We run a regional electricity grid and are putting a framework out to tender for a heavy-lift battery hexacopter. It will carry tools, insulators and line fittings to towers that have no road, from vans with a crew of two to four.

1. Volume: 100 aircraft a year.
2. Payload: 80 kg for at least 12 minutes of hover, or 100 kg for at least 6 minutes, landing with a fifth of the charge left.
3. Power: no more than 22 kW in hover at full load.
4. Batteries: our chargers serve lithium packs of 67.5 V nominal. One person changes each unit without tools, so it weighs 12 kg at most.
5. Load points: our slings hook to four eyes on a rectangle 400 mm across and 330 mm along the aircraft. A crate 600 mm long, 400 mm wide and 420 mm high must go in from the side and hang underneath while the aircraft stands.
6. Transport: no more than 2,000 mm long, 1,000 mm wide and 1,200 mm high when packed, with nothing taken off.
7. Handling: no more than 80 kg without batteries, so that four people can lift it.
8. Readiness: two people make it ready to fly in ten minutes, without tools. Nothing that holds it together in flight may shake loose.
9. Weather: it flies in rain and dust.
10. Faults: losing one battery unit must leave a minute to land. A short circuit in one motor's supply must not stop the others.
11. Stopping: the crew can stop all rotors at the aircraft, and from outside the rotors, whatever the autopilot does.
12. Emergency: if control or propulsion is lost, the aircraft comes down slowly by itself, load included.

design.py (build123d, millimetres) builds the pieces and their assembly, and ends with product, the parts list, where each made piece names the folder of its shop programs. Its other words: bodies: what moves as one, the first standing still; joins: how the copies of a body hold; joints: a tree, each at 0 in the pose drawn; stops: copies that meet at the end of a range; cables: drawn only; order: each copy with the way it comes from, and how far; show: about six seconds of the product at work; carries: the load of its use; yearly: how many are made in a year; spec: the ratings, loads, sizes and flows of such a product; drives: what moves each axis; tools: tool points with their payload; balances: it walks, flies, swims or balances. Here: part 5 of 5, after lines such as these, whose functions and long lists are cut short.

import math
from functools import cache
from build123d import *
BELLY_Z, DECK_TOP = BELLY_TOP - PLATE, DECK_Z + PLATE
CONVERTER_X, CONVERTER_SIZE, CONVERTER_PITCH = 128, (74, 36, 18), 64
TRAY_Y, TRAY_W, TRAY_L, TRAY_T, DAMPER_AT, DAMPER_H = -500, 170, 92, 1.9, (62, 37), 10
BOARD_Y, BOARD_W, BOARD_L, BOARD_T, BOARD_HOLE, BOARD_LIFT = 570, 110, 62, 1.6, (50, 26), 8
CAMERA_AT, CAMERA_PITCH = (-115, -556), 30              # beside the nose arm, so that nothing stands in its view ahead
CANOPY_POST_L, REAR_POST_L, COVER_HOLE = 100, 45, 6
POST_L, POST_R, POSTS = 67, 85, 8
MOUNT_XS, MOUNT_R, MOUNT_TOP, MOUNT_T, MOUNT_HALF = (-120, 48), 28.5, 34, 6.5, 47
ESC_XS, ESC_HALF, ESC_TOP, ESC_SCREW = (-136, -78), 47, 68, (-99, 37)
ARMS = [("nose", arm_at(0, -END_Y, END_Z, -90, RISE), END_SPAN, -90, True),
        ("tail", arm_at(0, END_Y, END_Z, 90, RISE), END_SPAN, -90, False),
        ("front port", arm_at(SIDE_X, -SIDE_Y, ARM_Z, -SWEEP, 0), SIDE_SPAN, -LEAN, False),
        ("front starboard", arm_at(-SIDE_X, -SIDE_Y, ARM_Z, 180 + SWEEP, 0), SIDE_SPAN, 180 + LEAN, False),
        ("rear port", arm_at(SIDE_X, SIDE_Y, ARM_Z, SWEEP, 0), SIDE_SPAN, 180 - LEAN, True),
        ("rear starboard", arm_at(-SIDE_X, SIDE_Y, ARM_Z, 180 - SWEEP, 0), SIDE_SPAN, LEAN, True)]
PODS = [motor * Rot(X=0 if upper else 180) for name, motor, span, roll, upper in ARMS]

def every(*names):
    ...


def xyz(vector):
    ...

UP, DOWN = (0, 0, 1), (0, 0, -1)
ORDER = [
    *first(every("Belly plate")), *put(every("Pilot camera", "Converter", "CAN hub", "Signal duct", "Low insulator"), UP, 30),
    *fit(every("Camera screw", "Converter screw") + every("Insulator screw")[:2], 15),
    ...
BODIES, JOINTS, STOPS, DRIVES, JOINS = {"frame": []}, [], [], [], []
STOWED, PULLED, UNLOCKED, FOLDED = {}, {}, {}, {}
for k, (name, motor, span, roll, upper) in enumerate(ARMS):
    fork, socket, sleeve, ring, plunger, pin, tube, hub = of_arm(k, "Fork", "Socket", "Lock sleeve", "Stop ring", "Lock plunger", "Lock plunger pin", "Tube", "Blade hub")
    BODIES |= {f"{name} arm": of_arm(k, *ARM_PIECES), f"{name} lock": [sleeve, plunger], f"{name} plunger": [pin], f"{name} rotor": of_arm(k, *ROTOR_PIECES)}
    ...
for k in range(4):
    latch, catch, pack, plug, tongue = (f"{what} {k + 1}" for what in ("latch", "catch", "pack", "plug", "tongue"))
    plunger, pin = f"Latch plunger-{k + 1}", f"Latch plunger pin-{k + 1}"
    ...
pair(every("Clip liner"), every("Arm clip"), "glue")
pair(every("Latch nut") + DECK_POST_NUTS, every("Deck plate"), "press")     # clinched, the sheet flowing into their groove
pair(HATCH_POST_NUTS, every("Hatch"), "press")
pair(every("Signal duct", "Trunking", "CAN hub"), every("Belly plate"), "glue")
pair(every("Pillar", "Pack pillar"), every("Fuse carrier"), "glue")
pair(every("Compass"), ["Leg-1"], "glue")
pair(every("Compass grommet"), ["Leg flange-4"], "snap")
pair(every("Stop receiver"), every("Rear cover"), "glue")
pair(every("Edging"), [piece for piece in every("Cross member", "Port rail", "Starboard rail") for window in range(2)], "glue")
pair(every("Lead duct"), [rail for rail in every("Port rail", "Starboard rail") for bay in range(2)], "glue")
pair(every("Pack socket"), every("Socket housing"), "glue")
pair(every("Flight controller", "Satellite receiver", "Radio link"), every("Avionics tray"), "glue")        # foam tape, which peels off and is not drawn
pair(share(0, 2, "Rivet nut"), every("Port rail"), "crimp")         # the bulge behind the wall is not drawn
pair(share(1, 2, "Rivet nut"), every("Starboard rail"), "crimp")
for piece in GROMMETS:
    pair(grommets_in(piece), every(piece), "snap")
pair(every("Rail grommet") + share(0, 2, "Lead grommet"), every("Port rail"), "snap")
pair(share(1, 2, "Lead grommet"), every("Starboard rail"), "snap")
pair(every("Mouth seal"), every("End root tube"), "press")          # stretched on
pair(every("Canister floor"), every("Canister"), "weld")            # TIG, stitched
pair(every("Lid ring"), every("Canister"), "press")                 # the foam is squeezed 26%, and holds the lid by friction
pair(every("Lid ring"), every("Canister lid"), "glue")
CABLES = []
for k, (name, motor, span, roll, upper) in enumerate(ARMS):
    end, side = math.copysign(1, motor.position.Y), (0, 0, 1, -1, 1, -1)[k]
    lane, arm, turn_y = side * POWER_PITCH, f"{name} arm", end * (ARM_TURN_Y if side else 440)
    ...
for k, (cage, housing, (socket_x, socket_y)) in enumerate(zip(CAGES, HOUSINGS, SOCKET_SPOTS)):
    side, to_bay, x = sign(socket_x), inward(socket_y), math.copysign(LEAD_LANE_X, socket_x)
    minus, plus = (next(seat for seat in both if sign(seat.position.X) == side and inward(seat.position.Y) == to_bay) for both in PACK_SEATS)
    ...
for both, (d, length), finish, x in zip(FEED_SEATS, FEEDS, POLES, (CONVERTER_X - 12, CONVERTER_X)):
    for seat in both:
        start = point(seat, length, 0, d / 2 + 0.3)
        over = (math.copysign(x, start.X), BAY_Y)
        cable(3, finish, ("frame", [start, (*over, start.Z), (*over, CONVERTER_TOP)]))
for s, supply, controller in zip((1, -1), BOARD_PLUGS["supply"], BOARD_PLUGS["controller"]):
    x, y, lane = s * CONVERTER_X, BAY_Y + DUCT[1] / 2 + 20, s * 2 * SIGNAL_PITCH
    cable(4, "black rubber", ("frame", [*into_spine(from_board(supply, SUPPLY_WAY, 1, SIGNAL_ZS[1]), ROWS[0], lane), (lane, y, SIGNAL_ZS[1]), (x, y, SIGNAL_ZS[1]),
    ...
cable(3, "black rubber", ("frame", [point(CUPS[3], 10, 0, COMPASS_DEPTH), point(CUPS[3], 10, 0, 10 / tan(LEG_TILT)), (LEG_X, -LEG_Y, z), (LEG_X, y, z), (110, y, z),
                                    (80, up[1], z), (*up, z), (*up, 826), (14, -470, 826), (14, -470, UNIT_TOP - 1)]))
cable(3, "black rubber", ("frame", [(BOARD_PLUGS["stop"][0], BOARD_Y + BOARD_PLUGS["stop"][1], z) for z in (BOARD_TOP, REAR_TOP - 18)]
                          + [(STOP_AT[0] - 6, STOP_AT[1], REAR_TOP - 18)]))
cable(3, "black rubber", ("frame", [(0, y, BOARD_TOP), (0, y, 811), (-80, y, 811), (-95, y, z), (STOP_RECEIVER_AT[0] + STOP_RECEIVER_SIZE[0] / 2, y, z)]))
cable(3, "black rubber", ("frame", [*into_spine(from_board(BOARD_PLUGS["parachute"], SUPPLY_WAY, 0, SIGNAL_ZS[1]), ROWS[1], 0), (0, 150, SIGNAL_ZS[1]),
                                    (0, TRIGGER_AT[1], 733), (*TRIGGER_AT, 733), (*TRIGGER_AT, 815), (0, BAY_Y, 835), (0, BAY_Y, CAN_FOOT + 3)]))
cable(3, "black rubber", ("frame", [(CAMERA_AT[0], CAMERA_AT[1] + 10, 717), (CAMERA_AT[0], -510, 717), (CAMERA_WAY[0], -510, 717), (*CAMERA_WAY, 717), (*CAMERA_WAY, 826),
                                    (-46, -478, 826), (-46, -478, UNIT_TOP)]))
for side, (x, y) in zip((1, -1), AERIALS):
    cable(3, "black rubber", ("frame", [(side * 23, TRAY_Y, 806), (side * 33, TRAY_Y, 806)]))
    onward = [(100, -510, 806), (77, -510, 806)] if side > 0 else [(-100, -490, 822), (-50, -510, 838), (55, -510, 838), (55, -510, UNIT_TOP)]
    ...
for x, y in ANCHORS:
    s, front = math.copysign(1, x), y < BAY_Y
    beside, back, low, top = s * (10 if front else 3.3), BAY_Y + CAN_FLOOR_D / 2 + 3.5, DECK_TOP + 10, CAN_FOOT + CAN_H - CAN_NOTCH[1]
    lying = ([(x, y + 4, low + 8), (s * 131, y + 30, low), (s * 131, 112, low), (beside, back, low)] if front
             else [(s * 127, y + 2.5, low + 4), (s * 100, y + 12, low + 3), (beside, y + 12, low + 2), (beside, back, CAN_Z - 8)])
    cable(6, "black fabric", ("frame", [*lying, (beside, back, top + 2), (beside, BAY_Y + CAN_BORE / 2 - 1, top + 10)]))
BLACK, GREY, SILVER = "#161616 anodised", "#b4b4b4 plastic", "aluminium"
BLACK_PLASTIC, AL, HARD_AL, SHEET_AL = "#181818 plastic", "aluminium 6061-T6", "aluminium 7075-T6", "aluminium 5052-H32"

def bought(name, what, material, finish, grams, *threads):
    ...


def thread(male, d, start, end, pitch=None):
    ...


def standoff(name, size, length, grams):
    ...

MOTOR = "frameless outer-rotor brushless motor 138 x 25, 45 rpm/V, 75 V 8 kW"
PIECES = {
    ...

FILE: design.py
    **bought("Converter", "DC converter 30-100 V to 12 V 5 A, fused", "aluminium", SILVER, 110,
             *(thread(False, 4, (s * CONVERTER_PITCH / 2, 0, 0), (s * CONVERTER_PITCH / 2, 0, 8)) for s in (1, -1))),
    **bought("Pilot camera", "pilot camera 12 V 2 W", "plastic", BLACK_PLASTIC, 25,
             *(thread(False, 3, (s * CAMERA_PITCH / 2, 0, 0), (s * CAMERA_PITCH / 2, 0, 8)) for s in (1, -1))),
    **bought("Damper", "rubber bobbin mount 10 x 10, M3 male-female", "rubber", "black rubber", 3,
             thread(True, 3, (0, 0, 0), (0, 0, -6)), thread(False, 3, (0, 0, DAMPER_H), (0, 0, DAMPER_H - 5))),
    **bought("Flight controller", "industrial flight controller 5 V 3 W, two supply inputs, two inertial units, two barometers, three CAN ports", "plastic", "#d06018 plastic", 90),
    **bought("Satellite receiver", "dual-antenna RTK receiver 5 V 1.5 W", "aluminium", SILVER, 60),
    **bought("Radio link", "2.4 GHz control and video air unit 12 V 6 W", "aluminium", "#404040 paint", 75),
    **bought("Satellite antenna", "helix GNSS antenna, M5 stud", "plastic", BLACK_PLASTIC, 30, thread(True, 5, (0, 0, 0), (0, 0, -10))),
    **bought("Whip antenna", "2.4 GHz whip antenna, M5 stud", "plastic", BLACK_PLASTIC, 12, thread(True, 5, (0, 0, 0), (0, 0, -10))),
    **standoff("Board standoff", 3, BOARD_LIFT, 0.5), **standoff("Canopy post", 5, CANOPY_POST_L, 15), **standoff("Rear cover post", 5, REAR_POST_L, 7),
    **standoff("Canister post", 5, POST_L, 10),
    **bought("Stop button", "sealed latching push button 12 mm, normally open, 24 V 2 A", "plastic", "#9a9a9a plastic", 8, thread(True, 12, (0, 0, 0), (0, 0, -12), 0.75)),
    **bought("Stop button nut", "panel nut M12 x 0.75", "brass", "nickel", 1.3, thread(False, 12, (0, 0, 0), (0, 0, 3), 0.75)),
    **bought("Parachute", "packed parachute with gas generator, trigger and cell", "nylon", "#d86a20 plastic", 2800),
    **bought("Brace pin", "spring pin ISO 8752 4 x 30, stainless", "stainless steel", "stainless steel", 2),
    **bought("End root tube", "ground carbon fibre tube 50 x 46 x 225, drilled", "carbon fibre", "#585858 plastic", 105),
    **bought("Side root tube", "ground carbon fibre tube 50 x 46 x 157, drilled", "carbon fibre", "#585858 plastic", 73),
    **bought("End arm tube", "ground carbon fibre tube 50 x 46 x 601, drilled", "carbon fibre", "#585858 plastic", 280),
    **bought("Side arm tube", "ground carbon fibre tube 50 x 46 x 754, drilled", "carbon fibre", "#585858 plastic", 350),
    **bought("Hinge bush", "flanged solid bronze bush 12 x 14 x 12", "bronze", "bronze", 5.5),
    **bought("End hinge bush", "solid bronze bush 12 x 14 x 11", "bronze", "bronze", 4),
    **bought("Speed controller", "potted speed controller 18S 200 A", "aluminium", BLACK, 380,
             *(thread(False, 4, (ESC_SCREW[0], s * ESC_SCREW[1], MOUNT_TOP), (ESC_SCREW[0], s * ESC_SCREW[1], MOUNT_TOP + 10)) for s in (1, -1))),
    **bought("Drive plug", "keyed power and signal plug with potted back, 2 x 200 A and 6 x 2 A", "PA6", BLACK_PLASTIC, 30),
    **bought("Plug gasket", "silicone flange gasket of the drive plug, 1.5 thick", "silicone", "black rubber", 1),
    **bought("Phase plug", "insulated 8 mm bullet plug, 200 A", "brass", BLACK_PLASTIC, 7),
    **bought("Navigation light", "LED navigation light 12 V 2 W for 50 mm tube", "PC", "#303030 plastic", 30),
    **bought("Stator stack", MOTOR, "electrical steel", "steel", 800), **bought("Stator winding", MOTOR, "copper", "copper", 400),
    **bought("Magnet ring", MOTOR, "steel", "#242424 paint", 510),
    **bought("Inner blade washer", "PTFE washer 12.2 x 32 x 1", "PTFE", "#303030 plastic", 1.6),
    **bought("Outer blade washer", "PTFE washer 12.2 x 32 x 1", "PTFE", "#303030 plastic", 1.6),
    **bought("Upper blade", "folding propeller blade 56 x 20, anticlockwise", "carbon-filled nylon", "#383838 plastic", 310),
    **bought("Lower blade", "folding propeller blade 56 x 20, clockwise, carbon fibre on a foam core", "carbon fibre", "#383838 plastic", 310),
}
SPIN, FULL_THRUST = [f"{arm[0]} rotor" for arm in ARMS], 550     # N a rotor, at 2300 rpm

product = {
    "name": "Heavy-lift cargo hexacopter",
    "yearly": 100,
    "pieces": PIECES,
    "bodies": BODIES,
    "joins": JOINS,
    "joints": JOINTS,
    "stops": STOPS,
    "drives": DRIVES,
    "tools": [{"on": "Belly plate-1", "at": [0, 0, BELLY_Z - 18], "payload_kg": 100}],        # on the four eyes; 100 kg with two packs, 80 kg with four
    "balances": True,
    "carries": [{"on": every("Eye nut"), "newtons": 981}],
    "cables": CABLES,
    "order": ORDER,
    "show": [{"move": dict.fromkeys(SPIN, 1440), "seconds": 3, "steady": True}, {"move": STOWED | PULLED, "seconds": 0.6}, {"move": UNLOCKED, "seconds": 0.8},
             {"move": FOLDED, "seconds": 2}],
    "spec": {"grams": 96800, "volts": 67.5, "watts": 22000, "size": [None, None, 1063],
             "loads": [{"on": f"Motor mount-{k + 1}", "newtons": FULL_THRUST, "way": UP, "at": xyz(PODS[k].position)} for k in (0, 2)]},
}
